We make arc welding equipment and sell it through dealers, who put together small robot cells for job shops.
We need a six-axis welding robot arm on a pedestal, with a pen tool so that dealers can show its motion at a whiteboard.

1. Volume is 3,000 a year. Arm, pedestal and pen tool should cost us no more than €8,000 to make, without the controller.
2. Payload is 6 kg, with its centre of mass up to 80 mm in front of the tool face and 40 mm off its axis. Horizontal reach is 1,437 mm, from the waist axis to the wrist's working point.
3. Speed is at least 200°/s at waist, shoulder and elbow, 380°/s at wrist roll and bend, and 560°/s at tool twist. The waist turns at least 150° each way. Repeatability is ±0.1 mm.
4. Our controller supplies three-phase 200 V and six motor outputs, 3,400 W in all.
5. The tool face follows ISO 9409-1-40-4-M6. The arm's foot takes M16 bolts on a 300 mm square, 500 mm above a steel pallet. The pallet has M16 threads on a 440 mm square.
6. Welding current (300 A at 50% duty), shielding gas and a wire feeder's supply must reach the elbow.
7. It works indoors at 0 to 45 °C, among spatter and grinding dust.
8. The arm without its pedestal weighs at most 190 kg and can be lifted by a workshop crane.
9. Every axis holds when power fails. Waist, shoulder and elbow cannot overrun if the control fails. ISO 10218-1 applies.
10. Dealers service it with hand tools. They must be able to restore its zero position without measuring equipment. It remembers its position through nine months in a store, and while its back-up supply is changed.
11. The pen tool takes an 18 mm marker, presses with no more than 6 N and follows 8 mm of error in the board's position.

---

**Reach and the loads it makes**

The links add up to the reach: 160 mm from waist to shoulder axis, 580 mm of upper arm, √(640² + 210²) = 673.6 mm from elbow to wrist, and a 24 mm wrist offset. That makes 1,437.6 mm.

The worst static load is at the shoulder with the arm straight out. With estimated masses it is 15 × 0.29 + 22 × 0.65 + 9 × 1.04 + 3 × 1.3 + 6 × 1.47 kg m, plus 2.5 for the cables. The sum is 43.2 kg m, or about 424 N m. The same sum gives about 130 N m at the elbow. Wrist bend carries (6 × 0.215 + 3 × 0.06) × 9.81 = 14.4 N m, and tool twist 6 × 9.81 × 0.04 = 2.4 N m.

**An arm on one side, with its load in the middle**

A forked shoulder would hold the upper arm from both sides. It would also need two bearing seats bored in line, and it would block the side where the motor comes out. I put the arm on the right only. The forearm's roll axis returns to the centre plane, close beside the shoulder reducer, so the sideways lever is short. Reducers with their own main bearings are made for such a load, so I add no separate shoulder bearings.

**Iron below, aluminium above**

Each kilogram at the elbow adds about 6 N m at the shoulder, so every casting from the upper arm outward is A356. The base does not move, and the turret's mass lies close to the waist axis. Aluminium there would save weight that the 190 kg limit does not ask for. The cost aim therefore decides for cast iron.

The upper arm is a hollow box about 143 mm wide and 74 mm deep with 9 mm walls. At the shoulder's 1,029 N m peak its bending stress is about 9 MPa (M × 71 mm / 8.5 × 10⁶ mm⁴). The section is there for stiffness.

**Three large drives**

The waist, shoulder and elbow use cycloidal reducers, chosen for low play and shock capacity.

- **Waist:** 1,000 W, 112.6 to 1. The motor stands 87 mm off the axis and drives a 26 to 90 tooth gear pair, which leaves the centre free for cables.
- **Shoulder:** 1,300 W, 126 to 1. The motor gives 4.14 × 126 = 522 N m before losses. The reducer limits the joint to 412 N m rated and 1,029 N m peak, so about 600 N m is left for acceleration at full stretch.
- **Elbow:** 750 W, 107.66 to 1, rated at 205 N m against the 130 needed.

**A slim wrist with its motors behind it**

Motors on the wrist would be the simplest drive, but they would make it bulky and put motor cables across the bend axis. I place two equal 100 W motors at the forearm's root, 319 and 376 mm behind the bend axis, and drive the wrist by toothed belts. The price is coupling: the twist motor must turn 1.5° for each degree of bend, and the controller has to correct for it.

Roll (150 W) and bend use hollow strain wave units of 50 to 1. The roll unit's bearing sees (9 × 0.22 + 3 × 0.5 + 6 × 0.65) × 9.81 = 72 N m at rest and allows 258. Bend is rated at 16 N m against 14.4. With the wrist bent square, roll carries the same 14.4 N m of its rated 25. The 10.6 left would hold the forearm's 9 kg at 120 mm off the roll axis, and its centre of mass lies nearer than that.

Twist uses a 9 to 1 planetary gearbox and a spur pair of 17 to 63 teeth. The wheel is split. Its halves are set against opposite flanks of the pinion, which leaves 0.01 mm of play at the tightest place of a turn. The pinion has two bearings of its own, so the gearbox does not carry the tooth force.

**Seventeen leads through a turning waist**

A cable loop outside the waist would swing through the cell. The leads go up a steel tube on the axis instead. Their circles fill 51% of the 41 mm acetal mouths (861 / 41²). Those of the waist and shoulder motors leave at the turret. The leads for the elbow and wrist loop freely past the shoulder, pass through the upper arm, and loop again into the elbow.

Two 35 mm² welding cables run outside the upper arm to a terminal on the elbow; 300 A is 4.3 A/mm². Gas and the feeder's supply also end at the elbow. Split grommets close round the finished harness, so it can be drawn in with its plugs on.

**Stops meant to spare the castings**

At the waist a lug on the turret meets a mild steel post at about 171.6°, just outside the ±170° range. The post is meant to bend before the iron breaks, and is then renewed. At full stretch and speed it must absorb ½ × 53 × 3.93² = 409 J, and it overlaps the lug by only 8 mm. Whether it can has still to be worked out. Two screws behind the connector box hold it. The shoulder meets polyurethane buffers 1.5° past its range, with a solid stop behind them. A buffer takes 250 J of the ½ × 38 × 3.93² = 293 J, so the solid stop must be sized for the rest. The elbow has one polyurethane cap that works at both ends. Every motor has a spring brake.

**What 3,000 a year does to the shapes**

Base and turret are sand cast, with 1.2° draft and 3 mm of stock on most seats. The aluminium links are gravity die cast with 1.5° draft. High-pressure die casting would be faster, but it cannot take the sand core that hollows the upper arm. That core is held through three 62 mm holes and two slots, and the slots then let the cables in and out.

Shell-shaped covers are moulded in PC-ABS with 3 mm walls. Flat covers are laser-cut sheet and need no mould. The pedestal is welded from laser-cut plate: 6 mm walls, a 12 mm foot and a 20 mm top that holds the M16 threads. The spur gears at waist and twist are hobbed and case-hardened.

**A pen that gives way**

A rigid pen would turn each millimetre of board error into force. The marker sits in an acetal nose that slides 10 mm against a spring. At 0.262 N/mm, 9 mm of preload gives 2.4 N, and full travel gives 5 N.

**Building it and keeping it running**

The waist is built first, as one unit of turret, reducer and base, and bolted to the pedestal. The upper arm follows, then the elbow with its drives already in, the forearm, the wrist and the wrist motors. The harness goes in before the covers on elbow and forearm close.

For zeroing, a 6 mm key drops into matching notches at each of the first five axes, and a gauge on the tool face, pinned to the wrist's housing, sets the sixth. The controller feeds the encoders only while it is on. With one battery socket it would have to stay on during a battery change, and only a stop button would stand between a dealer at the open connector panel and 200 V. The battery board therefore has two sockets, each with its own diode. The new pack goes in before the old one comes out, with the controller locked off. The roll belt is reached through a 76 mm opening behind its barrel, once the wrist leads have been drawn out.

**Check against the brief**

1. Cost: not costed, so the €8,000 stays open until quotes are in. The iron castings, the flat sheet covers and the use of one motor type for bend and twist serve it.
2. Reach: met, 1,437 mm. Payload at rest: met. At full stretch the shoulder carries 424 N m, about 3% over its reducer's rated 412. That rating sets the reducer's life, not its strength, for which 1,029 N m is allowed. The motor holds the load with 424 / 126 = 3.4 of its rated 4.14 N m. Running only at full stretch would cost about 9% of the reducer's life, as (412 / 424)^(10/3) = 0.91. The load over a full working cycle and the tilting load on the three cycloidal reducers' bearings must be worked out against their maker's limits, then tested.
3. Speed: met, at 225, 425 and 629°/s against 200, 380 and 560. The fastest motor turns 5,667 of its 6,000 rpm. Waist range: met, ±170° against ±150°. Repeatability: to be tested.
4. Supply: met, 1,000 + 1,300 + 750 + 150 + 2 × 100 = 3,400 W at 200 V.
5. Interfaces: met. The tool face has four M6 on a 40 mm circle, a 25 mm recess and a 6 mm dowel. The foot's 300 mm square lies 500 mm above the pallet, whose bolts are on 440 mm.
6. Missed so far: the services reach the elbow, but the welding cables' bend at the shoulder is not yet known to be within their maker's limit. Cable heating at 300 A is to be worked out for 45 °C, as the cables are derated for 40, and tested.
7. Environment: to be tested. The elbow's and forearm's covers have no gaskets, and need them if dust gets in. Spatter will mark the plastic covers; if it burns through, they must be metal.
8. Mass: estimated at 170 kg for the arm and 251 kg with pedestal and pen tool, to be weighed. Two M10 eye bolts, rated at 230 kg each, take a spreader.
9. Brakes and stops are fitted. The shoulder's brake must hold 3.4 N m, which its maker has yet to confirm, and the stops' energy is open. Their performance and conformity with ISO 10218-1 are to be tested. Roll, bend and twist have only the controller's limits.
10. Battery change: met with the controller locked off, through the second battery socket. Zeroing: the key and the gauge serve it, and its accuracy is to be tested. Hand tools do for covers and battery. A new belt also needs a spring balance to set its tension, and pressed bearings need a press. Each spare belt is therefore packed with a balance, and spare bearings come ready pressed into their parts. Memory: met by calculation for a fresh pack, 5,200 mAh / 0.6 mA = 8,667 h, or 361 days against 274.
11. Pen: travel met, 10 mm. The spring gives 5 N at most; friction in the nose's guide adds to it, so the whole force is to be tested. Above 6 N, it needs a softer spring.

The weakest detail is the shoulder cable loop. Nothing guides it, so it may brush the right eye bolt, and its welding cables bend tightest with the arm fully back. The first unit must be watched there. An outlet that leans forward is the first remedy. A lead worn through there could give a shock or start a fire, so the dealers' instructions have the right eye bolt taken out once the arm is bolted down, and put back only for a lift. The radius to which the welding cables bend with the arm fully back has still to be worked out and compared with their maker's limit.

Not yet in the model that follows:

- Shoulder loop with a bend that the welding cables' maker allows: holds up the arm's release.
- Zeroing key and gauge: to be drawn, and supplied to dealers.

design.py (build123d, millimetres) builds the pieces and their assembly, and ends with product, the parts list, where each made piece names the folder of its shop programs. Its other words: bodies: what moves as one, the first standing still; joins: how the copies of a body hold; joints: a tree, each at 0 in the pose drawn; stops: copies that meet at the end of a range; couples: gears, screws, belts and cables; springs: their two ends; cables: drawn only; order: each copy with the way it comes from, and how far; show: about six seconds of the product at work; stands: false if it is held, hung or bolted down; mounted: what a wall, door or bench holds; part_of: the larger machine; yearly: how many are made in a year; spec: the ratings, loads, sizes and flows of such a product; drives: what moves each axis; tools: tool points with their payload; tolerances: datums, sizes and fits that matter, by piece. Part 1 of 5:

FILE: design.py
"""Six-axis arc welding arm, 6 kg and 1,437 mm, on a pedestal, with a pen tool.

Every link is drawn in its own frame: x forward, y to the robot's left, z up, with all axes at zero.
An outline is a chain of circles (u, v, radius) joined by their tangents; a negative radius is a hollow.
"""

import math
from functools import cache

from build123d import *


# ---------------------------------------------------------------- axes
J2_X, J2_Z = 160, 420
UPPER_ARM = 580
ELBOW_RISE = 210
FOREARM = 640
J6_OFFSET = 24
FLANGE_X = 125
PEN_TIP = 345
POSE = dict(j1=-106, j2=16, j3=45, j4=-165, j5=57, j6=0)
LIMITS = dict(j1=(-170, 170), j2=(-90, 155), j3=(-180, 85), j4=(-190, 190), j5=(-130, 110), j6=(-400, 400))

# ---------------------------------------------------------------- shop standards
# ISO 4762 and ISO 273: thread -> pitch, clearance hole, head diameter, key, counterbore
METRIC = {3: (0.5, 3.4, 5.5, 2.5, 6), 4: (0.7, 4.5, 7, 3, 8), 5: (0.8, 5.5, 8.5, 4, 10), 6: (1, 6.6, 10, 5, 11),
          8: (1.25, 9, 13, 6, 15), 10: (1.5, 11, 16, 8, 18), 16: (2, 18, 24, 14, 26)}
TAP_DRILL = {3: 2.5, 4: 3.3, 5: 4.2, 6: 5, 8: 6.8, 10: 8.5, 16: 14}
DRILL_POINT, JIG_POINT = 140, 118
LEAD_IN = 0.5
PLAY = 0.04  # off the diameter of a pilot; twice that on a cycloidal reducer's case
TIGHT = 0.02  # interference of a bearing ring (m5 on a shaft, N7 in a bore); half of it on the miniature bearings
SAND_STOCK, SAND_DRAFT = 3, 1.2
DIE_STOCK, DIE_DRAFT = 2, 1.5
COVER_WALL, COVER_DRAFT, COVER_SEAT = 3, 2, 3
COVER_FILLET, NOTCH_FILLET = 1.5, 1  # in a cover's inside corners, and round its screws' seats
NOTCH_MOUTH = 6  # half the width of a screw's notch, at its outer end
COVER_HOLE, LONG_COVER_HOLE = 4.6, 5  # for M4; the forearm cover's take up the scatter of its shrinkage
EDGE_BREAK = 0.5  # on cut edges that a hand meets
CLINCH_HOLE = 5.4  # for an M4 self-clinching nut
LUG_T, LUG_L = 0.8, 11.3  # an M5 ring terminal: its ring, and its barrel's end from the screw
KEY_RISE = {2: (0.8, 1), 3: (1.2, 1.4), 6: (2.5, 2.8), 8: (2.5, 2.9)}  # DIN 6885: width -> the key's height over its shaft, the keyway's depth in the hub
DOWEL_L = {3: 8, 4: 10, 5: 16, 6: 16, 8: 20, 10: 30}  # ISO 2338; half of each lies in either part
DIAMOND_PRESS = {3: 0.01, 4: 0.015, 5: 0.015, 6: 0.015, 8: 0.02}  # a reducer's diamond pin has its shank ground to p6, this much over its hole
DIAMOND_LAND = {3: 1, 4: 1, 5: 1.5, 6: 1.5, 8: 2, 10: 2.5}  # a diamond pin's head bears on two lands of this width, square to the line to its pilot or round pin
CLAMP_GAP = 0.3  # left open beside a ring that screws clamp
# With an axis at zero, a 6 mm key drops into a notch in each of its two links: radius of the notches' inner ends, and their direction
ZERO_KEY, ZERO_NOTCH = 6, {"J1": (157, 90), "J2": (87.5, 0), "J3": (67, 90), "J4": (65, 90), "J5": (46, 90)}

# ---------------------------------------------------------------- pedestal
PEDESTAL_H, PEDESTAL_W, PEDESTAL_WALL = 500, 400, 6
FOOT_PLATE_W, FOOT_PLATE_T, ANCHOR_SQUARE = 500, 12, 440
TOP_PLATE_T = 20
ANCHOR_L, WASHER_T = 35, 3
PALLET_Z = ANCHOR_L - WASHER_T - FOOT_PLATE_T  # the anchor bolts go this far into the steel pallet that the foot plate stands on
PEDESTAL_VENT = 200

# ---------------------------------------------------------------- bought drives
# Servo: frame, flange thickness, lengths of stator, brake and encoder, pilot, bolt circle, screw, shaft, its length, key
SERVO = {
    "J1": dict(frame=80, flange=8, stator=86, brake=34, encoder=72, pilot=70, pcd=90, screw=5, shaft=19, reach=36, key=6),
    "J2": dict(frame=110, flange=12, stator=112, brake=26, encoder=62, pilot=95, pcd=130, screw=8, shaft=22, reach=45, key=8),
    "J3": dict(frame=80, flange=8, stator=74, brake=36, encoder=30, pilot=70, pcd=90, screw=5, shaft=19, reach=35, key=6),
    "J4": dict(frame=60, flange=6, stator=42, brake=25, encoder=18, pilot=50, pcd=70, screw=4, shaft=8, reach=25, key=3, shoulder=6),
    "Wrist": dict(frame=40, flange=4.5, stator=50, brake=34, encoder=24, pilot=30, pcd=46, screw=4, shaft=8, reach=25, key=3, shoulder=7.5),
}
SERVO_PILOT_H = 3
# Cycloidal reducer, from its output face: length, flange from and to, flange, pilot, carrier, bore, and two screw rings
CYCLOID = {
    "J1": dict(length=68, flange=(24, 48), od=222, pilot=176, carrier=144, bore=58, case=(200, 8, 10), output=(118, 9, 10), ratio=32.54),
    "J2": dict(length=65, flange=(19, 41), od=159, pilot=136, carrier=118, bore=34, case=(147, 16, 6), output=(90, 9, 10), ratio=126),
    "J3": dict(length=62, flange=(20, 40), od=133, pilot=113, carrier=94, bore=30, case=(123, 16, 5), output=(72, 9, 8), ratio=107.66),
}
INPUT_GEAR = {"J2": dict(hub=32, seal=47, teeth=18), "J3": dict(hub=28, seal=40, teeth=16)}
INPUT_SEAL_W, INPUT_GEAR_GAP, INPUT_GEAR_TEETH_L = 7, 4, 16
O_RING_CORD, O_RING_GROOVE, O_RING_AT = 2, (1.55, 2.8), 8
FACE_RING, O_RING_SEAT = {"J1": 75, "J2": 50, "J3": 40}, 1.5  # bore of the O-ring between a carrier's bore and its screws; depth of its seat
# Hollow strain wave unit, from its flange's seat: flange, body, output face, input end, bores and three screw rings
WAVE = {
    "J4": dict(od=115, flange=9, body=90, below=27.5, out=21, out_d=76, shaft=35, bore=29, end=33.5, end_d=42, case=(102, 12, 4), output=(57, 12, 4), input=(35.5, 6, 3), ratio=50),
    "J5": dict(od=84, flange=7, body=64, below=24, out=16, out_d=54, shaft=24, bore=19, end=31, end_d=32, case=(74, 12, 3), output=(40, 12, 3), input=(25.5, 6, 3), ratio=50),
}
WAVE_STEP = 4  # the output stands this far out of its body
DOWEL = {"J1": (8, 8), "J2": (6, 8), "J3": (5, 6), "J4": (4, 4), "J5": (3, 3)}  # diamond pins: one clocks each reducer's case and one its output
SCREW_RING = {"J2": (70, 110, 4), "J3": (56, 88, 3), "J4": (48, 66, 4), "J5": (33, 47, 2)}  # steel under the output screws' heads: bore, outside, thickness
ROUND_PLUG, SMALL_PLUG = dict(d=22, length=30, nose=(13, 8)), dict(side=10, length=8, nose=(6, 4), lead=4.5)
PLUG_BARB = 0.4
PLUG_CODING = {"power": 90, "encoder": 120, "feeder": 150}  # degrees from a plug's first key to its second: it enters only a socket of its own circuit
# 3M round-tooth belts: teeth of the driven pulley, the motor's pulley and the belt
BELT = {"J4": (60, 40, 126), "J5": (40, 25, 250), "J6": (30, 20, 280)}
BELT_PITCH, BELT_W, BELT_BACK, BELT_LAND, BELT_TOOTH = 3, 9, 0.8, 0.38, (1.7, 0.8, 1.05)
PULLEY_FACE, PULLEY_RIM, PULLEY_HUB, PULLEY_GROOVE = 10, 1, 7, (2, 1.25)
HOLLOW_PULLEY, HOLLOW_PULLEY_SINK = (1.5, 11.5), 4  # its teeth from and to
MOTOR_SLIDE = {"J4": (2.5, 2), "Wrist": (5.5, 2)}  # a motor slides this far in from where its belt is taut, and this far out

# ---------------------------------------------------------------- base
BASE_FOOT, BASE_FOOT_T, BASE_HOLES, BASE_HOLE_D, WASHER_SEAT_Z = 346, 25, 300, 18, 23
DRAIN_D, BASE_DRAINS = 9, [(x, y) for x in (-92, 92) for y in (-92, 92)]  # they also hold the casting on the mill
DRUM_R, DRUM_H, DRUM_WALL = 164, 185, 11
DECK_Z = (70, 88)  # screw seat and reducer seat
NECK_X, NECK_W, NECK_H = -190, 228, 150
NECK_SCREWS = [(y, z) for y in (-102, 102) for z in (35, 120)]
HARNESS_WINDOW = (140, 14, 60)  # width, from and to in z
# The J1 stop is a mild steel post in a slot of the neck. It meets the turret's lug at 172 degrees and bends well before the iron would break; then it is renewed.
STOP_POST, STOP_POST_Z, STOP_POST_SCREWS = (18, 20), (88, 184), (128, 102)  # width and thickness
STOP_RIB, STOP_LUG = (60, 80), (32, 176)  # width and underside
BASE_DOWEL, BASE_DOWEL_R = 10, 163
BASE_PIN = dict(shank=6, press=0.012, sunk=9, proud=10)  # DIN 6321 form C, 10 x 10: its head stands on the top plate
J1_GREASE_INLET, J1_GREASE_STEP = (80, 80, 32), 80  # direction, height, and the radius at which it rises into the reducer's bore; depth of its wider part
BASE_GLAND = (0, 42, 50)  # y, z and diameter
BOX_W, BOX_Z, BOX_TOP_X, BOX_END_X, BOX_T, BOX_LIP = 300, (4, 150), -283, -348, 2.5, 22
PANEL_T = PLATE_T = 2
GASKET_T, GASKET_SQUEEZE, GASKET_WINDOW = 2, 0.5, (284, 114)
BASE_EARTH = (102, 82)  # y and z of the earth screw

# ---------------------------------------------------------------- turret
TURRET_R, TURRET_Z, TURRET_FLOOR, TURRET_WALL = 169, 188, 203, 13
WELL_RIM_Z, WELL_END_X = 300, -78
PROW_X = 186
CHEEK_R, CHEEK_Y, CHEEK_WEB_Y = 94, (-58, 34), (6, 22)
ARM_FACE_Y, CARRIER_Y = -62, -66
J2_MOTOR_Y = 26
CABLE_BOX = [(-168, 22, 14), (-112, -40, 74), (-48, -150, 30), (112, -166, 14), (116, -64, 14), (116, 2, 14), (50, 22, 14)]
CABLE_BOX_Z, CABLE_BOX_WALL, LID_T = 268, 8, 3
LID_SCREWS = [(-170, 25), (-156, -84), (-56, -169), (112, -171), (119, -78), (-40, 27)]
LID_HOLE, HARNESS_OUTLET = (-2, 2, 40), (74, -146, 48)  # place and diameter
GROMMET_H, GROMMET_LIP = 3, 1.5
J1_VENT, J2_VENT_R = (-56, 48), 62
TURRET_GATE = (-22, -181)  # a milled pad where the iron comes in
TURRET_DRAINS = [(-146, -8), (-40, -146), (110, -100), (104, 104)]
# The arm is lifted folded (J2 -70, J3 +85), by a spreader on both eyes. The right eye bolt comes out once the arm is bolted down, as the shoulder loop may brush it
EYE_POSTS, EYE_POST_Z = [(-56, 137), (40, -198)], 338
SPARE_OUTLET = ((-8, 12), 228, 34)  # from and to in y, z and height
SHOULDER_PAD = (40, -40, 28)  # length, and from and to in y
ORIGIN_PLATE, ORIGIN_PLATE_AT = (44, 13, 30), (-8, 198)  # length, width and screw pitch; y and z
# J2 meets a polyurethane buffer 1.5 degrees past either end of its range; 15 mm of crush takes 250 J. The stop block then lands on the end of its track.
J2_BUFFER, J2_BUFFER_Y = (60, 30, 10, 16), -95  # diameter, height, stud and its length
REAR_BUFFER_X, BUFFER_RAMP = -100, [(132, CABLE_BOX_Z), (169, 218)]
J1_GEARS = dict(module=1.5, pinion=26, wheel=90, z=(164, 180))
J1_MOTOR_Y = J1_GEARS["module"] * (J1_GEARS["pinion"] + J1_GEARS["wheel"]) / 2
J1_BEARING, J1_BEARING_Z, J1_SEAL = (60, 78, 10), 184, (50, 72, 8)
J1_TUBE, J1_TUBE_TOP, J1_TUBE_SCREWS = (44, 50, 72, 5), 209, (61, 4, 4)  # bore, outside, flange, its thickness
J1_TUBE_GROOVE = (8, 2.65)  # for its O-ring: height over the flange and width
J1_BUSH = (41, 22, 4)  # bore, length and flange of the acetal mouth at each end of the tube
J1_BUSH_BARB, J1_BARB_GROOVE = (44.8, 19), (45, 4.15)  # the bush's barb: diameter and depth in the tube; its groove: diameter and width
J1_SLEEVE_SCREWS, J1_SLEEVE_D, J1_SLEEVE_PILOT = (88, 6, 5), 98, 64  # the screws pass the bearing on the centre gear
J1_PINION, J1_MOTOR_Z = (17, 28, 34), 203.5  # face, length and hub

# ---------------------------------------------------------------- upper arm
ARM_OUTLINE = [(0, 0, 90), (731, 310, -700), (0, UPPER_ARM, 72), (830, 270, 942)]
ARM_OUTER_Y, ARM_PARTING_Y, ARM_WALL, ARM_HUB_Y = -136, -74, 9, -84
ARM_HUBS = {"J2": ((0, 0), 74), "J3": ((0, UPPER_ARM), 57)}  # centre and radius of the recess for the screws
ARM_HOLES, ARM_HOLE_D = [(-32, 172), (-38, 294), (-32, 416)], 62
ARM_SMALL_HOLE, ARM_SMALL_HOLE_D = (-88, 199), 20
ARM_TIE_HOLES = [(-55, 165), (-54, 425)]  # for cable ties; they also hold the casting on the mill
ARM_STOP_R, ARM_STOP_ANGLE = 106, 24
STOP_BLOCK, STOP_SEAT, STOP_SINK = (36, 18, 18, 20), 11, 4  # length, width, height, screw pitch; it lies in a pocket
STOP_TRACK_ENDS, STOP_TRACK_R = (-95.6, 162.5), (89, 119)  # angles of J2 at which the stop block lands
ARM_SLOTS = [[(-26, 160, 19), (-35, 222, 19)], [(-35, 372, 19), (-25, 434, 19)]]
ARM_CLAMPS, CLAMP_PITCH = [(-22, 112), (-19, 482)], 70
ARM_EARTH, ARM_EARTH_TURN = (-68, 146), -45
CLAMP = (2, 42, 28, 42)  # thickness, width and height inside, half length

# ---------------------------------------------------------------- elbow
ELBOW_Y, ELBOW_WALL, ELBOW_REAR_X = (-58, 70), 6, -120
ELBOW_OUTLINE = [(-108, -60, 14), (0, 0, 74), (102, 66, 58), (152, 178, 14), (108, 168, 14), (-22, 130, -50), (-108, 66, 14)]
J3_MOTOR_Y, J3_WELL = 14, 88
BARREL = [(85, 58), (128, 60), (142, 70), (207, 70)]  # x and radius
J4_OUTPUT_X, J4_LINER_END_X = 212, 140
ACCESSORY, ACCESSORY_Z = [(x, y) for x in (152, 177) for y in (-35, 35)], 296  # four M8, 20 deep
SIDE_PLATE, SIDE_PLATE_Y = (150, 206, 168, 252), 76
REAR_COVER_H = 16
HOOD, HOOD_X, HOOD_H = (-47, 59, 50, 138), 168, 24
J4_MOTOR_X, J4_MOTOR_Y, MOTOR_PLATE_T = 132, 0, 4
J4_EARS = [(-37, 0), (37, 0)]
NECK_COVER = [(70, 190, 10), (16, 164, -44), (38, 84, 27), (92, 128, 34), (118, 190, 10)]
NECK_HUMP, NECK_HUMP_H = [(38, 84, 24), (66, 112, 28), (93, 160, 25), (-10, 176, -74)], 20
NECK_SCREWS_AT = [(68, 192), (120, 192), (114, 120)]
HARNESS_INLET, J3_LEAD_HOLE = (131, 157, 34), (76, 4, 28)  # x, z and diameter; the inlet stays clear of the upper arm with J3 folded right back
BARREL_OPENING, BARREL_CAP_D = (4, 76), 94  # height over J4 and diameter: a hand reaches the J4 belt through it
# One polyurethane cap on a boss meets the upper arm just past either end of J3's range, at 85.6 and -183 degrees. Its stud carries the harness clip.
J3_BUFFER, J3_BUFFER_AT, J3_BUFFER_Y, J3_BUFFER_END = (60, 32), (120, 70), (-100, -64), 6  # outside and bore
CLIP, CLIP_REACH, CLIP_TURN, STAND_OFF = (40, 15, 2), 32, 132, 42  # bore, width and band of the clip
JUNCTION_AT, JUNCTION_SCREWS = (-76, -2, 0), [(-24, -28), (8, -28)]  # the wrist leads' socket block in the rear box
FEEDER_SOCKET = (-88, 44)  # x and y on the underside
GAS_OUTLET, WELD_STUD, WELD_SEAT_Y = (-72, 56), (138, 118), -72
J3_VENT = (0, -2)  # x and y on the underside

# ---------------------------------------------------------------- forearm
FOREARM_OUTLINE = [(230, -32, 16), (282, -30, 16), (345, -34, -40), (642, 0, 47), (677, 8, 17), (648, 32, 26), (355, 62, 40), (238, 78, 24)]
RIM_Y, COVER_Y, FOREARM_WALL = -105, -131, 5
FOREARM_BACK = ((232, -42), (590, -68))  # the inner face slants through these x and y
ROOT_R, ROOT_X = 68, (209, 224)
MOTOR_BOX, MOTOR_BOX_Y = (226, 362, 35, 102), 44
WRIST_MOTOR_Z = 70
WRIST_MOTOR_Y = {"J5": -87, "J6": -100}
WRIST_EARS = [(-28, -18), (30, 18)]
WRIST_PLATE_RELIEF = (-37, -2, -8)  # the J6 motor slides into it
PULL_HOLE = (-23, -2, 4)  # for the spring balance that sets a belt's tension
PLUG_WINDOW, PLUG_COVER, PLUG_COVER_SCREWS = 36, (240, 346, 48, 92), [(293, 54), (293, 86)]  # over the wrist motors' plugs
GUIDE_LUG = (498, 522, 89, -72)  # for a torch cable's guide: from and to in x, top, and inner face
COVER_SCREWS = [(226, 80, 180), (372, 89, 78), (528, 67, 80), (684, 4, 0), (518, -16, 262), (348, 16, 265), (227, -36, 225)]  # x, z, way of the notch
FOREARM_RIBS, RIB_T, RIB_Y = [(378, 0), (452, 84), (546, -32), (596, 64)], 4, -98  # a zigzag that stiffens the open section against twisting
HARNESS_HOLE = (262, 22, 22)  # x, y and diameter
COVER_GROOVE = ((395, 40), (608, 6))
J5_OUTPUT_Y = -54

# ---------------------------------------------------------------- wrist and tool
WRIST_HUB_R, WRIST_Y, WRIST_SKIRT_Y, WRIST_FLOOR_Y = 47.5, (-57, -15), -66, -45
WRIST_RING_R, WRIST_RING_X = 48.5, (68, 92)
J6_GEARS = dict(module=1, pinion=17, wheel=63, x=(76, 88), split=82)
J6_SHAFT_Y = -math.sqrt((J6_GEARS["module"] * (J6_GEARS["pinion"] + J6_GEARS["wheel"]) / 2) ** 2 - J6_OFFSET ** 2)
GEARBOX = dict(d=26, x=(27, 52), flange=3, ears=17, shaft=6, ratio=9, nose=(16, 18), pilot=2, end=72)
PINION_BEARING, PINION_BLOCK_T = (12, 21, 5), 20  # two 6801 take the tooth force off the gearbox
WRIST_KEY = (2, 8)  # DIN 6885 A
MITRE = dict(module=1, teeth=20, face=4.5, back=16.5, hub=15, bore=8)
J6_BEARING, J6_BEARING_X, J6_SEAL = (50, 80, 13), 90, (50, 72, 8)
J6_REAR_SEAL = (35, 42, 4)
J6_SHAFT_BEARING, J6_SHAFT_END_Y = (8, 16, 5), (-126.5, -15.5)  # 688
J6_HOUSING_X, J6_NOSE_R = (109, 118), 41
J6_GEAR_SCREWS, J6_BORE, J6_GEAR_PILOT, SPLIT_GEAR_BORE = (44, 6, 3), 30, 35, J6_REAR_SEAL[0]
J6_ZERO_PIN = 4  # for a gauge on the tool flange's recess and dowel
TOOL_PCD, TOOL_PILOT, TOOL_DOWEL = 40, 25, 6  # ISO 9409-1-40-4-M6
WRIST_BOSS = (74, 8, 19)
WRIST_POCKETS = [[(45, 36, 4), (45, 43, 4)], [(58, 33, 5), (58, 46, 5)]]
WRIST_CORE_HOLE = (35, 24, 6)
WRIST_COVER = [(0, 0, 35), (30, 8, 30)]
WRIST_COVER_SCREWS = [(-21, 21), (-21, -21), (46, 26)]
WRIST_HUB_SIDE_R, MITRE_PORT_Y, GEAR_VENT_X = 39, -30, 80
ADAPTER_D, ADAPTER_L, SPIGOT_D, SPIGOT_L = 54, 20, 26, 42
HOLDER_W, HOLDER_L, HOLDER_R, HOLDER_BEVEL = 53, 127, 8, 4
HOLDER_SLOT, HOLDER_SCREW_X = (168, 184), 252
NOSE_D, NOSE_L, NOSE_SPIGOT = 30, 26, 32
NOSE_TAIL, NOSE_SLOT, PEN_CLAMP_X = (21.2, 35), (6, 3), 290  # diameter and length; width and depth
PEN_TRAVEL, PEN_SPRING = 10, dict(wire=1.5, outer=24.6, active_coils=16, free_length=58)  # 2.4 N on the nib, rising to 5 N
PEN_D, PEN_L, PEN_CHAMFER = 18, 135, 1.5


# ================================================================ drawing helpers
WAYS = {"x": (1, 0, 0), "y": (0, 1, 0), "z": (0, 0, 1)}
CUTS = []  # what is machined on the piece last built, for its cam.py


def point(axis, level, u, v):
    """A point at a level along an axis; u and v are the two other coordinates, in the order x, y, z."""
    return Vector({"x": (level, u, v), "y": (u, level, v), "z": (u, v, level)}[axis])


def at(way, level, points=((0, 0),)):
    """Places on a face that looks along way ("+x", "-y", ...), each with its z out of that face."""
    out = Vector(WAYS[way[1]]) * (1 if way[0] == "+" else -1)
    return [Location(Plane(point(way[1], level, u, v), WAYS["y" if way[1] == "x" else "x"], out)) for u, v, *_ in points]


def ring(pcd, count, centre=(0, 0), start=0.0, step=None):
    turns = [math.radians(start + k * (step or 360 / count)) for k in range(count)]
    return [(centre[0] + pcd / 2 * math.cos(t), centre[1] + pcd / 2 * math.sin(t)) for t in turns]


def square(side, centre=(0, 0)):
    return ring(side * math.sqrt(2), 4, centre, 45)


def rounded(u0, u1, v0, v1, r):
    return [(u0 + r, v0 + r, r), (u1 - r, v0 + r, r), (u1 - r, v1 - r, r), (u0 + r, v1 - r, r)]


def arcs(chain, inset=0.0):
    """Each circle of a chain as centre, signed radius, and the angles of its outward normal where the outline joins and leaves it."""
    normals = []
    for (u0, v0, r0), (u1, v1, r1) in zip(chain, chain[1:] + chain[:1]):
        normals.append(math.atan2(v1 - v0, u1 - u0) - math.acos((r0 - r1) / math.hypot(u1 - u0, v1 - v0)))
    out = []
    for k, (u, v, r) in enumerate(chain):
        sweep = (normals[k] - normals[k - 1]) % math.tau - (math.tau if r < 0 else 0)
        out.append((u, v, r - inset, normals[k - 1], normals[k - 1] + sweep))
    return out


def outline(chain, axis, level, inset=0.0, shift=(0, 0)):
    if len(chain) == 1:
        (u, v, r), = chain
        return Wire.make_circle(r - inset, Plane(at("+" + axis, level, [(u + shift[0], v + shift[1])])[0]))
    bends = [[point(axis, level, u + shift[0] + r * math.cos(t), v + shift[1] + r * math.sin(t)) for t in (a, (a + b) / 2, b)] for u, v, r, a, b in arcs(chain, inset)]
    edges = []
    for bend, following in zip(bends, bends[1:] + bends[:1]):
        edges += [Edge.make_three_point_arc(*bend), Edge.make_line(bend[2], following[0])]
    return Wire(edges)


def prism(chain, axis, start, end, inset=0.0):
    return Solid.extrude(Face(outline(chain, axis, start, inset)), Vector(WAYS[axis]) * (end - start))


def lofted(chain, axis, *levels):
    """A solid through one outline at several (level, inset) or (level, inset, shift)."""
    return Solid.make_loft([outline(chain, axis, *level) for level in levels], ruled=True)


def rim_of(solid, axis, level):
    k = "xyz".index(axis)
    return [e for e in solid.edges() if all(abs(tuple(e @ t)[k] - level) < 1e-4 for t in (0, 0.4, 1))]


def drafted(chain, axis, levels, parting, draft, inset=0.0, radii=(0, 0)):
    """A body between two levels that is widest at the parting, wherever that lies, with its two rims rounded."""
    steps = sorted({*levels, parting}) if min(levels) < parting < max(levels) else levels
    solid = lofted(chain, axis, *[(z, inset + abs(z - parting) * math.tan(math.radians(draft))) for z in steps])
    for level, radius in zip(levels, radii):
        if radius:
            solid = solid.fillet(radius, rim_of(solid, axis, level))
    return solid


def block(x0, x1, y0, y1, z0, z1):
    return Solid.make_box(x1 - x0, y1 - y0, z1 - z0, Plane((x0, y0, z0)))


def wedge(corners, axis, start, end):
    return Solid.extrude(Face(Wire.make_polygon([point(axis, start, u, v) for u, v in corners])), Vector(WAYS[axis]) * (end - start))


def spun(profile):
    """A solid of revolution about z through (radius, z)."""
    profile = [p for p, q in zip(profile, profile[1:] + profile[:1]) if math.dist(p, q) > 1e-6]
    return Solid.revolve(Face(Wire.make_polygon([(r, 0, z) for r, z in profile])), 360, Axis.Z)


def eased(corners):
    """A lathe profile from (diameter, z) or (diameter, z, chamfer)."""
    out = []
    for k, (d, z, *size) in enumerate(corners):
        here = Vector(d / 2, z)
        ends = [Vector(c[0] / 2, c[1]) for c in (corners[k - 1], corners[(k + 1) % len(corners)])]
        out += [here + (end - here).normalized() * size[0] for end in ends] if size else [here]
    return [(round(p.X, 4), round(p.Y, 4)) for p in out]


def less(*shapes):
    add(list(shapes), mode=Mode.SUBTRACT)


# ================================================================ machined features; each cuts the piece in hand and is noted in CUTS
def start_from(blank):
    CUTS.clear()
    add(blank)


def turned(*corners):
    profile = eased(corners)
    start_from(spun(profile))
    CUTS.append(dict(kind="turned", profile=profile))


def faced(name, way, level, chain, above):
    """A flat seat: all that stands above it within the outline is milled away."""
    sign = 1 if way[0] == "+" else -1
    less(prism(chain, way[1], level, level + sign * above))
    CUTS.append(dict(kind="faced", name=name, way=way, level=level, chain=chain, above=above))


def bored(name, places, d, depth, fit=False, lead=LEAD_IN, above=0.0):
    """A flat-bottomed bore; with fit it is H7."""
    lead = lead if fit else 0
    tool = spun([(0, above), (d / 2 + lead, above), (d / 2 + lead, 0), (d / 2, -lead), (d / 2, -depth), (0, -depth)])
    less(*[place * tool for place in places])
    CUTS.append(dict(kind="bored", name=name, places=places, d=d, depth=depth, fit=fit, lead=lead, above=above))


def bevelled(name, level, chain, size):
    """A chamfer round the outside of the face that looks up along z."""
    less(prism(chain, "z", level - size, level, -1) - lofted(chain, "z", (level - size - 0.5, -0.5), (level + 0.5, size + 0.5)))
    CUTS.append(dict(kind="bevelled", name=name, way="+z", level=level, chain=chain, size=size))


def drill_tip(d, angle=DRILL_POINT):
    return d / 2 / math.tan(math.radians(angle / 2))


def drilled(name, places, d, depth, reamed=False):
    tool = spun([(0, 1), (d / 2, 1), (d / 2, -depth), (0, -depth - drill_tip(d))])
    less(*[place * tool for place in places])
    CUTS.append(dict(kind="drilled", name=name, places=places, d=d, depth=depth, reamed=reamed))


def tapped(name, places, m, depth, pitch=None, drill_depth=None, angle=DRILL_POINT):
    """A thread of this depth in a hole that is drilled three pitches deeper."""
    d = m - pitch if pitch else TAP_DRILL[m]
    pitch = pitch or METRIC[m][0]
    deep = drill_depth or depth + 3 * pitch
    tool = spun([(0, 1), (m / 2, 1), (m / 2, -depth), (d / 2, -depth), (d / 2, -deep), (0, -deep - drill_tip(d, angle))])
    less(*[place * tool for place in places])
    CUTS.append(dict(kind="tapped", name=name, places=places, m=m, pitch=pitch, depth=depth, d=d, drill_depth=deep))


def clear_holes(name, places, m, depth):
    drilled(name, places, METRIC[m][1], depth + 1)


def dowel_holes(name, places, d):
    drilled(name, places, d, DOWEL_L[d] / 2 + 1, reamed=True)


def zero_notch(joint, way, level, centre, depth, length=12):
    """A notch in the face at this level, open outward."""
    (radius, turn), sign = ZERO_NOTCH[joint], 1 if way[0] == "+" else -1
    faced(f"{joint} zero notch", way, level - sign * depth, [(*ring(2 * r, 1, centre, turn)[0], ZERO_KEY / 2) for r in (radius, radius + length)], depth + DIE_STOCK)


def involute(module, teeth, backlash, start, end):
    """A spur gear's toothed rim about z, with a gap centred on +x."""
    pitch, alpha = module * teeth / 2, math.radians(20)
    base, root, tip = pitch * math.cos(alpha), pitch - 1.25 * module, pitch + module
    roll = lambda r: math.tan(math.acos(base / r)) - math.acos(base / r)
    half = lambda r: math.pi / (2 * teeth) - backlash / (2 * pitch) + roll(pitch) - roll(max(r, base))
    polar = lambda r, t: Vector(r * math.cos(t), r * math.sin(t), start)
    low = max(base, root)
    radii, edges = [low + (tip - low) * k / 4 for k in range(5)], []
    for k in range(teeth):
        mid, step = (k + 0.5) * math.tau / teeth, math.tau / teeth
        edges += [Edge.make_spline([polar(r, mid + side * half(r)) for r in radii]) for side in (-1, 1)]
        edges += [Edge.make_line(polar(root, mid + side * half(low)), polar(low, mid + side * half(low))) for side in (-1, 1) if low > root]
        edges.append(Edge.make_three_point_arc(*[polar(tip, mid + side * half(tip)) for side in (-1, 0, 1)]))
        edges.append(Edge.make_three_point_arc(polar(root, mid + half(low)), polar(root, mid + step / 2), polar(root, mid + step - half(low))))
    return Solid.extrude(Face(Wire(edges)), (0, 0, end - start))


TOOTH_THINNING = 0.06  # of the module, on each gear


def hobbed(module, teeth, start, end):
    backlash = TOOTH_THINNING * module
    less(prism([(0, 0, module * (teeth / 2 + 2))], "z", start, end) - involute(module, teeth, backlash, start - 1, end + 1))
    CUTS.append(dict(kind="hobbed", module=module, teeth=teeth, backlash=backlash, start=start, end=end))


def keyway(width, bore, start, end):
    reach = bore / 2 + KEY_RISE[width][1]
    less(block(0, reach, -width / 2, width / 2, start, end))
    CUTS.append(dict(kind="keyway", width=width, reach=reach, start=start, end=end))


# ================================================================ places that several pieces share
def belt_span(joint):
    """The distance between the axes at which the belt is taut."""
    large, small, teeth = (n * BELT_PITCH for n in BELT[joint])
    span = teeth / 2
    for _ in range(20):
        lean = math.asin((large - small) / math.tau / span)
        span = (teeth - (large + small) / 2 - (large - small) * lean / math.pi) / 2 / math.cos(lean)
    return span


def screw_ring(spec, centre=(0, 0), start=None):
    pcd, count, _ = spec
    return ring(pcd, count, centre, 180 / count if start is None else start)


def dowel_at(spec, centre=(0, 0)):
    """A reducer's dowel stands between two screws of this ring."""
    return ring(spec[0], 1, centre)


def turned_about(chain, centre, turn):
    c, s = math.cos(math.radians(turn)), math.sin(math.radians(turn))
    return [(centre[0] + u * c - v * s, centre[1] + u * s + v * c, r) for u, v, r in chain]


def servo_ring(joint, centre=(0, 0)):
    corners = ring(SERVO[joint]["pcd"], 4, centre, 45)
    return corners[1::2] if joint == "Wrist" else corners


def shifted(points, centre):
    return [(u + centre[0], v + centre[1]) for u, v in points]


J2_AT, J3_AT, J4_AT, J5_AT, J6_AT = (J2_X, J2_Z), (0, UPPER_ARM), (0, ELBOW_RISE), (FOREARM, 0), (0, J6_OFFSET)
J1_SEAT_Z = DECK_Z[1] + CYCLOID["J1"]["flange"][1]
CASE_SEAT_Y = {joint: CARRIER_Y + CYCLOID[joint]["flange"][1] for joint in ("J2", "J3")}
J4_SEAT_X, J5_SEAT_Y = J4_OUTPUT_X - WAVE["J4"]["out"], J5_OUTPUT_Y - WAVE["J5"]["out"]
J4_MOTOR_AT = (J4_MOTOR_Y, ELBOW_RISE - belt_span("J4"))
WRIST_MOTOR_AT = {joint: (FOREARM - math.sqrt(belt_span(joint) ** 2 - WRIST_MOTOR_Z ** 2), WRIST_MOTOR_Z) for joint in ("J5", "J6")}
TUBE_RING = round(J1_TUBE[1] - 2 * O_RING_SEAT)
REDUCER = {**CYCLOID, **WAVE}
BASE_DOWELS = ring(2 * BASE_DOWEL_R, 2, start=90)
PLATE_PINS = list(zip(ring(2 * BASE_DOWEL_R, 2), (BASE_DOWEL, BASE_PIN["shank"])))  # the top plate's holes for the dowel and the diamond pin
STOP_POST_X = NECK_X + STOP_POST[1]
J1_INLET_R = DRUM_R - (J1_GREASE_INLET[1] - 10) * math.tan(math.radians(SAND_DRAFT))
J1_INLET = Rot(0, 0, J1_GREASE_INLET[0]) * at("+x", J1_INLET_R, [(0, J1_GREASE_INLET[1])])[0]
PROW_LEAN = math.asin(CHEEK_R / math.hypot(PROW_X - J2_X, J2_Z - TURRET_Z)) - math.atan2(PROW_X - J2_X, J2_Z - TURRET_Z)
ON_PROW = Location(Plane((PROW_X + (ORIGIN_PLATE_AT[1] - TURRET_Z) * math.tan(PROW_LEAN), *ORIGIN_PLATE_AT), (0, 1, 0), (math.cos(PROW_LEAN), 0, -math.sin(PROW_LEAN)))) * Pos(0, 0, 2)
ORIGIN_SCREWS = ring(ORIGIN_PLATE[2], 2)
RAMP_ENDS = [Vector(x, J2_BUFFER_Y, z) for x, z in BUFFER_RAMP]
J2_BUFFERS = [Pos(REAR_BUFFER_X, J2_BUFFER_Y, CABLE_BOX_Z + LID_T), Location(Plane((RAMP_ENDS[0] + RAMP_ENDS[1]) / 2, (0, 1, 0), (RAMP_ENDS[1] - RAMP_ENDS[0]).cross(Vector(0, 1, 0))))]
FEEDER_PLACE = at("-z", FEEDER_SOCKET[1] * math.tan(math.radians(DIE_DRAFT)) - ELBOW_OUTLINE[1][2], [FEEDER_SOCKET])[0] * Rot(DIE_DRAFT, 0, 0)
FEEDER_THREAD = (20, 1.5)
BARREL_CAP_AT = (0, ELBOW_RISE + BARREL_OPENING[0])
MITRE_PORT_R = WRIST_HUB_SIDE_R - (MITRE_PORT_Y - WRIST_Y[0] - 3) * math.tan(math.radians(DIE_DRAFT))
WRIST_PORTS = {"gear inlet": at("-y", WRIST_Y[0] - 2, [WRIST_BOSS])[0], "gear vent": at("+z", J6_OFFSET + WRIST_RING_R, [(GEAR_VENT_X, 0)])[0],
               "mitre inlet": at("-x", -MITRE_PORT_R, [(MITRE_PORT_Y, 0)])[0], "mitre vent": at("-z", -MITRE_PORT_R, [(0, MITRE_PORT_Y)])[0]}
PINION_BLOCK_X = (GEARBOX["x"][1] + GEARBOX["flange"], GEARBOX["x"][1] + GEARBOX["flange"] + PINION_BLOCK_T)
HOLDER_X = (FLANGE_X + ADAPTER_L, FLANGE_X + ADAPTER_L + HOLDER_L)
PEN_SPRING_X = (HOLDER_X[0] + SPIGOT_L + 4, HOLDER_X[1] - NOSE_SPIGOT)
ARM_STOP_AT = ring(2 * ARM_STOP_R, 1, start=90 + ARM_STOP_ANGLE)[0]
ARM_STOP_SCREWS = ring(STOP_BLOCK[3], 2, ARM_STOP_AT, ARM_STOP_ANGLE)
CLAMP_SCREWS = [p for centre in ARM_CLAMPS for p in ring(CLAMP_PITCH, 2, centre)]
REAR_COVER = (ELBOW_Y[0], ELBOW_Y[1] + 2, -76, 82)
BARREL_CAP_SCREWS = ring((BARREL_OPENING[1] + BARREL_CAP_D) / 2, 4, BARREL_CAP_AT, 45)
SIDE_PLATE_SCREWS = [c[:2] for c in rounded(*SIDE_PLATE, 8)]
J6_SHAFT_AT, J6_GEAR_FLOOR_X = (J6_SHAFT_Y, 0), J6_GEARS["x"][0] - 2
J6_BULGE_ANGLE = math.degrees(math.atan2(-J6_OFFSET, J6_SHAFT_Y))
GEARBOX_EARS = ring(2 * GEARBOX["ears"], 2, J6_SHAFT_AT, J6_BULGE_ANGLE + 90)
J6_OUTLINE = [(*J6_AT, WRIST_RING_R), (*J6_SHAFT_AT, 20)]
J6_HOUSING_PCD = 89
J6_HOUSING_SCREWS = ring(J6_HOUSING_PCD, 6, J6_AT, J6_BULGE_ANGLE + 45, 54)
GREASE_PLUG = (10, 1, 8)  # DIN 906: thread, pitch, length


def corner_screws(u0, u1, v0, v1, edge=9):
    return [(u, v, way) for (u, v, _), way in zip(rounded(u0, u1, v0, v1, edge), (225, 315, 45, 135))]


def o_ring_seat(joint, place):
    bored(f"{joint} O-ring seat", place, FACE_RING[joint] + 2 * O_RING_CORD, O_RING_SEAT)


def grease_port(place, depth, angle=DRILL_POINT):
    tapped("grease port", place, GREASE_PLUG[0], GREASE_PLUG[2] + 2, GREASE_PLUG[1], depth, angle)


# ================================================================ base
@cache
def base_window():
    """The sand core that hollows the neck and opens the harness window."""
    width, low, high = HARNESS_WINDOW
    with BuildPart() as core:
        add(prism(rounded(-90, 90, low, NECK_H - 12, 10), "x", NECK_X - 45, -100))
        less(prism([(0, 0, DRUM_R - 1)], "z", 0, DRUM_H), prism(rounded(-STOP_RIB[0] / 2, STOP_RIB[0] / 2, STOP_RIB[1], DRUM_H, 10), "x", NECK_X - 50, -90))
        add(prism(rounded(-width / 2, width / 2, low + 2, high, 10), "x", NECK_X, -105))
    return core.part


@cache
def base_body():
    low, well = -SAND_STOCK, DRUM_R - DRUM_WALL
    with BuildPart() as body:
        add(drafted(rounded(*[s * BASE_FOOT / 2 for s in (-1, 1, -1, 1)], 24), "z", (low, BASE_FOOT_T), low, SAND_DRAFT, radii=(0, 3)))
        add(drafted([(0, 0, DRUM_R)], "z", (10, DRUM_H), 10, SAND_DRAFT))
        fillet([e for e in rim_of(body.part, "z", BASE_FOOT_T) if e.length > 900], 4)
        add(drafted(rounded(NECK_X - SAND_STOCK - 3, -90, -NECK_W / 2 - 3, NECK_W / 2 + 3, 9), "z", (low, NECK_H), low, SAND_DRAFT, radii=(0, 3)))
        less(drafted([(0, 0, well - 2)], "z", (DECK_Z[1] - 3, DRUM_H + 1), DRUM_H + 1, 1.5, radii=(6, 0)),
             drafted([(0, 0, well)], "z", (low - 1, DECK_Z[0] + 2), low - 1, 1.5, radii=(0, 6)))
        add(drafted([(0, 0, 84)], "z", (DECK_Z[1] - 5, DECK_Z[1] + 4 + SAND_STOCK), DECK_Z[1] - 5, 10))
        add(drafted([(0, 0, 74)], "z", (DECK_Z[0] - SAND_STOCK, DECK_Z[0] + 4), DECK_Z[0] + 4, 10))
        add(drafted([(*ring(2 * r, 1, start=J1_GREASE_INLET[0])[0], 8) for r in (80, well - 1)], "z", (DECK_Z[1] - 5, DECK_Z[1] + 1), DECK_Z[1] - 5, 10))  # over the grease passage
    return body.part


def make_base():
    reducer, blank = CYCLOID["J1"], base_body() - base_window()
    with BuildPart() as base:
        start_from(blank)
        drilled("drains", at("+z", DECK_Z[1] - 3, BASE_DRAINS), DRAIN_D, DECK_Z[1] - DECK_Z[0])
        faced("mounting face", "-z", 0, rounded(NECK_X - 30, BASE_FOOT / 2 + 25, -BASE_FOOT / 2 - 25, BASE_FOOT / 2 + 25, 25), SAND_STOCK + 1)
        faced("screw seat", "-z", DECK_Z[0], [(0, 0, 86)], SAND_STOCK + 1)
        bored("cable tube pilot", at("-z", DECK_Z[0]), J1_TUBE[1], DECK_Z[1] - DECK_Z[0] + 1, fit=True)
        clear_holes("carrier screws", at("-z", DECK_Z[0], screw_ring(reducer["output"])), reducer["output"][2], DECK_Z[1] - DECK_Z[0] + 7)
        tapped("cable tube screws", at("-z", DECK_Z[0], screw_ring(J1_TUBE_SCREWS)), J1_TUBE_SCREWS[2], 10)
        drilled("mounting holes", at("-z", 0, square(BASE_HOLES)), BASE_HOLE_D, BASE_FOOT_T + 1)
        drilled("pedestal dowels", at("-z", 0, BASE_DOWELS), BASE_DOWEL + PLAY / 2, DOWEL_L[BASE_DOWEL] / 2 + 1, reamed=True)  # a sliding fit
        faced("reducer pad", "+z", DECK_Z[1] + 4, [(0, 0, 96)], SAND_STOCK + 1)
        bored("carrier pilot", at("+z", DECK_Z[1] + 4), reducer["carrier"], 4, fit=True)
        o_ring_seat("J1", at("+z", DECK_Z[1]))
        bored("washer seats", at("+z", BASE_FOOT_T, square(BASE_HOLES)), 34, BASE_FOOT_T - WASHER_SEAT_Z, above=1)
        dowel_holes("carrier dowel", at("+z", DECK_Z[1], dowel_at(reducer["output"])), DOWEL["J1"][1])
        drilled("grease riser", at("+z", DECK_Z[1] - O_RING_SEAT, ring(2 * J1_GREASE_INLET[2], 1, start=J1_GREASE_INLET[0])), 5, DECK_Z[1] - J1_GREASE_INLET[1])
        grease_port([J1_INLET], J1_GREASE_STEP, JIG_POINT)
        drilled("grease passage", [J1_INLET * Pos(0, 0, -J1_GREASE_STEP)], 6, round(J1_INLET_R - J1_GREASE_STEP - J1_GREASE_INLET[2]))
        zero_notch("J1", "+z", DRUM_H, (0, 0), 8)
        faced("connector box face", "-x", NECK_X, rounded(-140, 140, -25, NECK_H + 25, 25), SAND_STOCK + 5)
        faced("stop post's slot", "-x", STOP_POST_X, [(0, z, STOP_POST[0] / 2) for z in (STOP_POST_Z[0] + STOP_POST[0] / 2, NECK_H + 15)], STOP_POST[1] + 1)
        tapped("stop post screws", at("-x", STOP_POST_X, [(0, z) for z in STOP_POST_SCREWS]), 6, 13.5)
        tapped("connector box screws", at("-x", NECK_X, NECK_SCREWS), 6, 13)
        tapped("earth screw", at("-x", NECK_X, [BASE_EARTH]), 5, 11)
    return base.part


# ================================================================ turret
def prow(z, inset=0.0):
    """The turret's plan at a height: the drum drawn out to the leaning front of the shoulder."""
    x = PROW_X + (z - TURRET_Z) * math.tan(PROW_LEAN) - 10 - inset
    draft = (z - TURRET_Z) * math.tan(math.radians(SAND_DRAFT)) * (-1 if inset else 1)
    return outline([(0, 0, TURRET_R - inset - draft), (x, CHEEK_Y[0] + 14 + inset, 10), (x, CHEEK_Y[1] - 7 - inset, 10)], "z", z)


CHEEK_OUTLINE = [(60, TURRET_Z + 14, 12), (PROW_X - 7, TURRET_Z + 14, 12), (*J2_AT, CHEEK_R)]

@cache
def turret_body():
    reducer, top, stock = CYCLOID["J1"], 380, SAND_STOCK
    hub_r = reducer["od"] / 2 + 5
    with BuildPart() as wall:  # the left wall, whose rim sweeps up into the shoulder ring
        add(Solid.make_loft([prow(z) for z in (TURRET_Z, top)], ruled=True))
        less(Solid.make_loft([prow(z, TURRET_WALL) for z in (TURRET_FLOOR, top + 1)], ruled=True))
        less(prism([(-260, WELL_RIM_Z + 10, 10), (140, WELL_RIM_Z + 70, 70), (330, 500, 10), (-260, 500, 10)], "y", -200, 200))
        less(wedge([(-200, TURRET_FLOOR), (WELL_END_X - 3, TURRET_FLOOR), (WELL_END_X + 2, top), (-200, top)], "y", -200, 200), block(-200, 300, -200, 12, TURRET_FLOOR, top + 2))
    with BuildPart() as cheek:
        add(drafted(CHEEK_OUTLINE, "y", CHEEK_Y, 0, SAND_DRAFT, radii=(3, 6)))
        add(prism(rounded(J2_X - SHOULDER_PAD[0] / 2, J2_X + SHOULDER_PAD[0] / 2, *SHOULDER_PAD[1:], 4), "z", J2_Z + CHEEK_R - 6, J2_Z + CHEEK_R + 1))
        for end in STOP_TRACK_ENDS:
            track = rounded(*STOP_TRACK_R, *sorted(math.copysign(1, end) * v for v in (-STOP_BLOCK[0] / 2, 70)), 3)
            less(prism(turned_about(track, J2_AT, 90 + ARM_STOP_ANGLE - end), "y", CHEEK_Y[0] - 1, ARM_FACE_Y + STOP_BLOCK[2] - STOP_SINK + 2))
        less(drafted(CHEEK_OUTLINE, "y", (CHEEK_WEB_Y[1], CHEEK_Y[1] + 1), CHEEK_Y[1], 2, 10.5))
        for pocket in ([(76, 216, 12), (140, 216, 12), (140, 246, 12), (78, 246, 12)], [(80, 282, 10), (190, 282, 10), (194, 298, 10), (82, 312, 10)]):
            less(drafted(pocket, "y", (CHEEK_Y[0] - 1, CHEEK_WEB_Y[0]), CHEEK_Y[0], 2, radii=(0, 4)))
        add(drafted([(*J2_AT, 79)], "y", (CHEEK_WEB_Y[1] - 1, J2_MOTOR_Y + stock), CHEEK_WEB_Y[1], 8))
        less(lofted([(*J2_AT, CYCLOID["J2"]["od"] / 2 - 1)], "y", (CHEEK_Y[0] - 1, 0), (CASE_SEAT_Y["J2"] - stock, 1)),
             lofted([(*J2_AT, CYCLOID["J2"]["pilot"] / 2 - stock)], "y", (CASE_SEAT_Y["J2"] - stock - 1, 0), (-1, 1)))
    with BuildPart() as body:
        add(drafted(CABLE_BOX, "z", (TURRET_Z, CABLE_BOX_Z), TURRET_Z, SAND_DRAFT))
        less(drafted(CABLE_BOX, "z", (TURRET_FLOOR - 1, CABLE_BOX_Z + 1), TURRET_FLOOR, -1.5, CABLE_BOX_WALL + 2))
        add([drafted([(x, y, 8.5)], "z", (TURRET_Z + 4, CABLE_BOX_Z), TURRET_Z, SAND_DRAFT) for x, y in LID_SCREWS])
        add([wall.part, cheek.part])
        add(drafted([(REAR_BUFFER_X, J2_BUFFER_Y, 18)], "z", (TURRET_FLOOR - 2, CABLE_BOX_Z), TURRET_FLOOR, SAND_DRAFT))
        add(wedge([*BUFFER_RAMP, (BUFFER_RAMP[1][0] + 0.7, TURRET_Z), (124, TURRET_Z), (124, CABLE_BOX_Z)], "y", J2_BUFFER_Y - J2_BUFFER[0] / 2 - 2, CHEEK_Y[0] + 4))
        add(ON_PROW * prism(rounded(-ORIGIN_PLATE[0] / 2, ORIGIN_PLATE[0] / 2, -ORIGIN_PLATE[1] / 2, ORIGIN_PLATE[1] / 2, 2), "z", -6, 0, -1))
        add(drafted(rounded(TURRET_GATE[0] - 24, TURRET_GATE[0] + 24, TURRET_GATE[1] - 2.5, TURRET_GATE[1] + 6, 3), "z", (TURRET_Z, TURRET_Z + 18), TURRET_Z, SAND_DRAFT))
        add(drafted([(0, 0, 48)], "z", (TURRET_FLOOR - 1, J1_TUBE_TOP - 2), TURRET_FLOOR, 20))
        add(drafted(rounded(-45, 45, J1_MOTOR_Y - 45, J1_MOTOR_Y + 45, 10), "z", (TURRET_FLOOR - 1, TURRET_FLOOR + stock), TURRET_FLOOR - 1, 10))
        add([drafted([(*post, 17)], "z", (foot, EYE_POST_Z + stock), foot, SAND_DRAFT) for post, foot in zip(EYE_POSTS, (TURRET_FLOOR - 1, TURRET_Z))])
        add(drafted(rounded(EYE_POSTS[1][0] - 12, EYE_POSTS[1][0] + 12, EYE_POSTS[1][1], EYE_POSTS[1][1] + 24, 1), "z", (TURRET_Z, CABLE_BOX_Z - 4), TURRET_Z, SAND_DRAFT))
        add(drafted(rounded(20, 108, 70, 160, 34), "z", (TURRET_Z, 245), TURRET_Z, SAND_DRAFT, radii=(0, 5)) - Solid.make_loft([prow(z, 6) for z in (TURRET_Z - 1, top)], ruled=True))
        add(drafted([(0, 0, hub_r)], "z", (J1_SEAT_Z - stock, TURRET_Z + 1), TURRET_Z, SAND_DRAFT))
        add(drafted(rounded(DRUM_R + 2, PROW_X, -STOP_LUG[0] / 2, STOP_LUG[0] / 2, 3), "z", (STOP_LUG[1], TURRET_Z + 1), TURRET_Z + 1, SAND_DRAFT))
        less(drafted([(0, 0, reducer["pilot"] / 2 - stock)], "z", (J1_SEAT_Z - stock - 1, J1_BEARING_Z + 4), J1_SEAT_Z - stock, 1.5, radii=(0, 4)))
        less(prism([(y, SPARE_OUTLET[1], SPARE_OUTLET[2] / 2) for y in SPARE_OUTLET[0]], "x", PROW_X - 52, PROW_X + 30))
        add(drafted([(0, 0, 49)], "z", (J1_BEARING_Z - 2, J1_BEARING_Z + 5), J1_BEARING_Z + 5, 10))
    return body.part


def reducer_seat(joint, centre, motor_y):
    """The stepped seat of a shoulder or elbow reducer, its seal, and the motor's face behind it."""
    reducer, servo, gear, seat = CYCLOID[joint], SERVO[joint], INPUT_GEAR[joint], CASE_SEAT_Y[joint]
    bored("room for the case flange", at("-y", ELBOW_Y[0], [centre]), reducer["od"] + 4, seat - ELBOW_Y[0], above=1)
    bored("reducer pilot", at("-y", seat, [centre]), reducer["pilot"], CARRIER_Y + reducer["length"] + 3 - seat, fit=True, lead=1)
    tapped("case screws", at("-y", seat, screw_ring(reducer["case"], centre)), reducer["case"][2], 2.4 * reducer["case"][2])
    dowel_holes("case dowel", at("-y", seat, dowel_at(reducer["case"], centre)), DOWEL[joint][0])
    bored("motor pilot", at("+y", motor_y, [centre]), servo["pilot"], SERVO_PILOT_H + 1, fit=True)
    bored("seal seat", at("+y", motor_y - SERVO_PILOT_H - 1, [centre]), gear["seal"], INPUT_SEAL_W + 0.5, fit=True)
    bored("input gear passage", at("+y", motor_y - SERVO_PILOT_H - 1, [centre]), gear["hub"] + 4, 22)
    tapped("motor screws", at("+y", motor_y, servo_ring(joint, centre)), servo["screw"], 1.9 * servo["screw"])


def make_turret():
    reducer, servo, blank, motor = CYCLOID["J1"], SERVO["J1"], turret_body(), (0, J1_MOTOR_Y)
    with BuildPart() as turret:
        start_from(blank)
        drilled("drains", at("+z", TURRET_FLOOR, TURRET_DRAINS), DRAIN_D, TURRET_FLOOR - TURRET_Z + 2)
        faced("reducer seat", "-z", J1_SEAT_Z, [(0, 0, 135)], SAND_STOCK + 1)
        bored("reducer pilot", at("-z", J1_SEAT_Z), reducer["pilot"], 24, fit=True, lead=1)
        faced("bearing boss", "-z", J1_BEARING_Z, [(0, 0, 60)], 3)
        bored("bearing seat", at("-z", J1_BEARING_Z), J1_BEARING[1] + PLAY / 2, J1_BEARING[2], fit=True)  # a sliding fit
        bored("seal seat", at("-z", J1_BEARING_Z + J1_BEARING[2]), J1_SEAL[1], J1_SEAL[2] + 1, fit=True)
        bored("cable tube passage", at("-z", J1_BEARING_Z), J1_TUBE[1] + 4, J1_TUBE_TOP - J1_BEARING_Z)
        tapped("case screws", at("-z", J1_SEAT_Z, screw_ring(reducer["case"])), reducer["case"][2], 21)
        dowel_holes("case dowel", at("-z", J1_SEAT_Z, dowel_at(reducer["case"])), DOWEL["J1"][0])
        zero_notch("J1", "-z", TURRET_Z, (0, 0), 6, 15)
        for post in EYE_POSTS:
            faced("eye bolt seat", "+z", EYE_POST_Z, [(*post, 22)], SAND_STOCK + 1)
        tapped("eye bolts", at("+z", EYE_POST_Z, EYE_POSTS), 10, 21)
        tapped("buffer studs", [J2_BUFFERS[0] * Pos(0, 0, -LID_T)], J2_BUFFER[2], 20)
        tapped("buffer studs", J2_BUFFERS[1:], J2_BUFFER[2], 20)
        tapped("origin plate screws", [ON_PROW * place for place in at("+z", 0, ORIGIN_SCREWS)], 4, 8)
        tapped("lid screws", at("+z", CABLE_BOX_Z, LID_SCREWS), 4, 10)
        faced("J1 motor face", "+z", J1_MOTOR_Z, rounded(-43, 43, J1_MOTOR_Y - 43, J1_MOTOR_Y + 43, 10), SAND_STOCK + 1)
        bored("J1 motor pilot", at("+z", J1_MOTOR_Z, [motor]), servo["pilot"], SERVO_PILOT_H + 1, fit=True)
        bored("pinion room", at("+z", TURRET_FLOOR, [motor]), 48, TURRET_FLOOR - 158)
        tapped("J1 motor screws", at("+z", J1_MOTOR_Z, servo_ring("J1", motor)), servo["screw"], 10)
        faced("J2 motor face", "+y", J2_MOTOR_Y, [(*J2_AT, 81)], SAND_STOCK + 1)
        reducer_seat("J2", J2_AT, J2_MOTOR_Y)
        zero_notch("J2", "-y", CHEEK_Y[0], J2_AT, 8)
        grease_port(at("+z", TURRET_FLOOR, [J1_VENT]), TURRET_FLOOR - TURRET_Z + 2)
        grease_port(at("+y", J2_MOTOR_Y, [(J2_X, J2_Z + J2_VENT_R)]), J2_MOTOR_Y)
        faced("gate pad", "-y", TURRET_GATE[1], rounded(TURRET_GATE[0] - 36, TURRET_GATE[0] + 36, TURRET_Z - 12, TURRET_Z + 30, 10), SAND_STOCK + 1)
    return turret.part


# ================================================================ upper arm
def stop_pocket(margin):
    x, z = STOP_BLOCK[0] / 2 + margin, STOP_BLOCK[1] / 2 + margin
    return turned_about(rounded(-x, x, -z, z, 3 + margin), ARM_STOP_AT, ARM_STOP_ANGLE)


@cache
def arm_room():
    """The sand core, with its prints through the three round holes and the two cable slots."""
    with BuildPart() as core:
        add(drafted(ARM_OUTLINE, "y", (ARM_OUTER_Y + ARM_WALL, ARM_FACE_Y - ARM_WALL), ARM_PARTING_Y - 8, DIE_DRAFT, ARM_WALL + 0.2, (6, 4)))
        less(*[prism([(*centre, radius + 10)], "y", -150, -50) for centre, radius in ARM_HUBS.values()], block(-200, 200, -150, -50, -100, 52), block(-200, 200, -150, -50, 540, 660))
        less(prism(stop_pocket(7), "y", ARM_FACE_Y - ARM_WALL - STOP_SINK - 3, ARM_FACE_Y))
        add([drafted([(x, z, ARM_HOLE_D / 2)], "y", (ARM_FACE_Y - ARM_WALL - 2, ARM_FACE_Y + 22), ARM_FACE_Y - 5, 3) for x, z in ARM_HOLES])
        add([drafted(slot, "y", (ARM_OUTER_Y - 20, ARM_OUTER_Y + ARM_WALL + 2), ARM_OUTER_Y + 5, 3) for slot in ARM_SLOTS])
    return core.part


@cache
def arm_body():
    with BuildPart() as body:
        add(drafted(ARM_OUTLINE, "y", (ARM_OUTER_Y, ARM_FACE_Y), ARM_PARTING_Y, DIE_DRAFT, radii=(14, 5)))
        for joint, (centre, radius) in ARM_HUBS.items():
            less(drafted([(*centre, radius)], "y", (ARM_OUTER_Y - 1, ARM_HUB_Y - DIE_STOCK), ARM_OUTER_Y, 2, radii=(0, 4)))
    return body.part
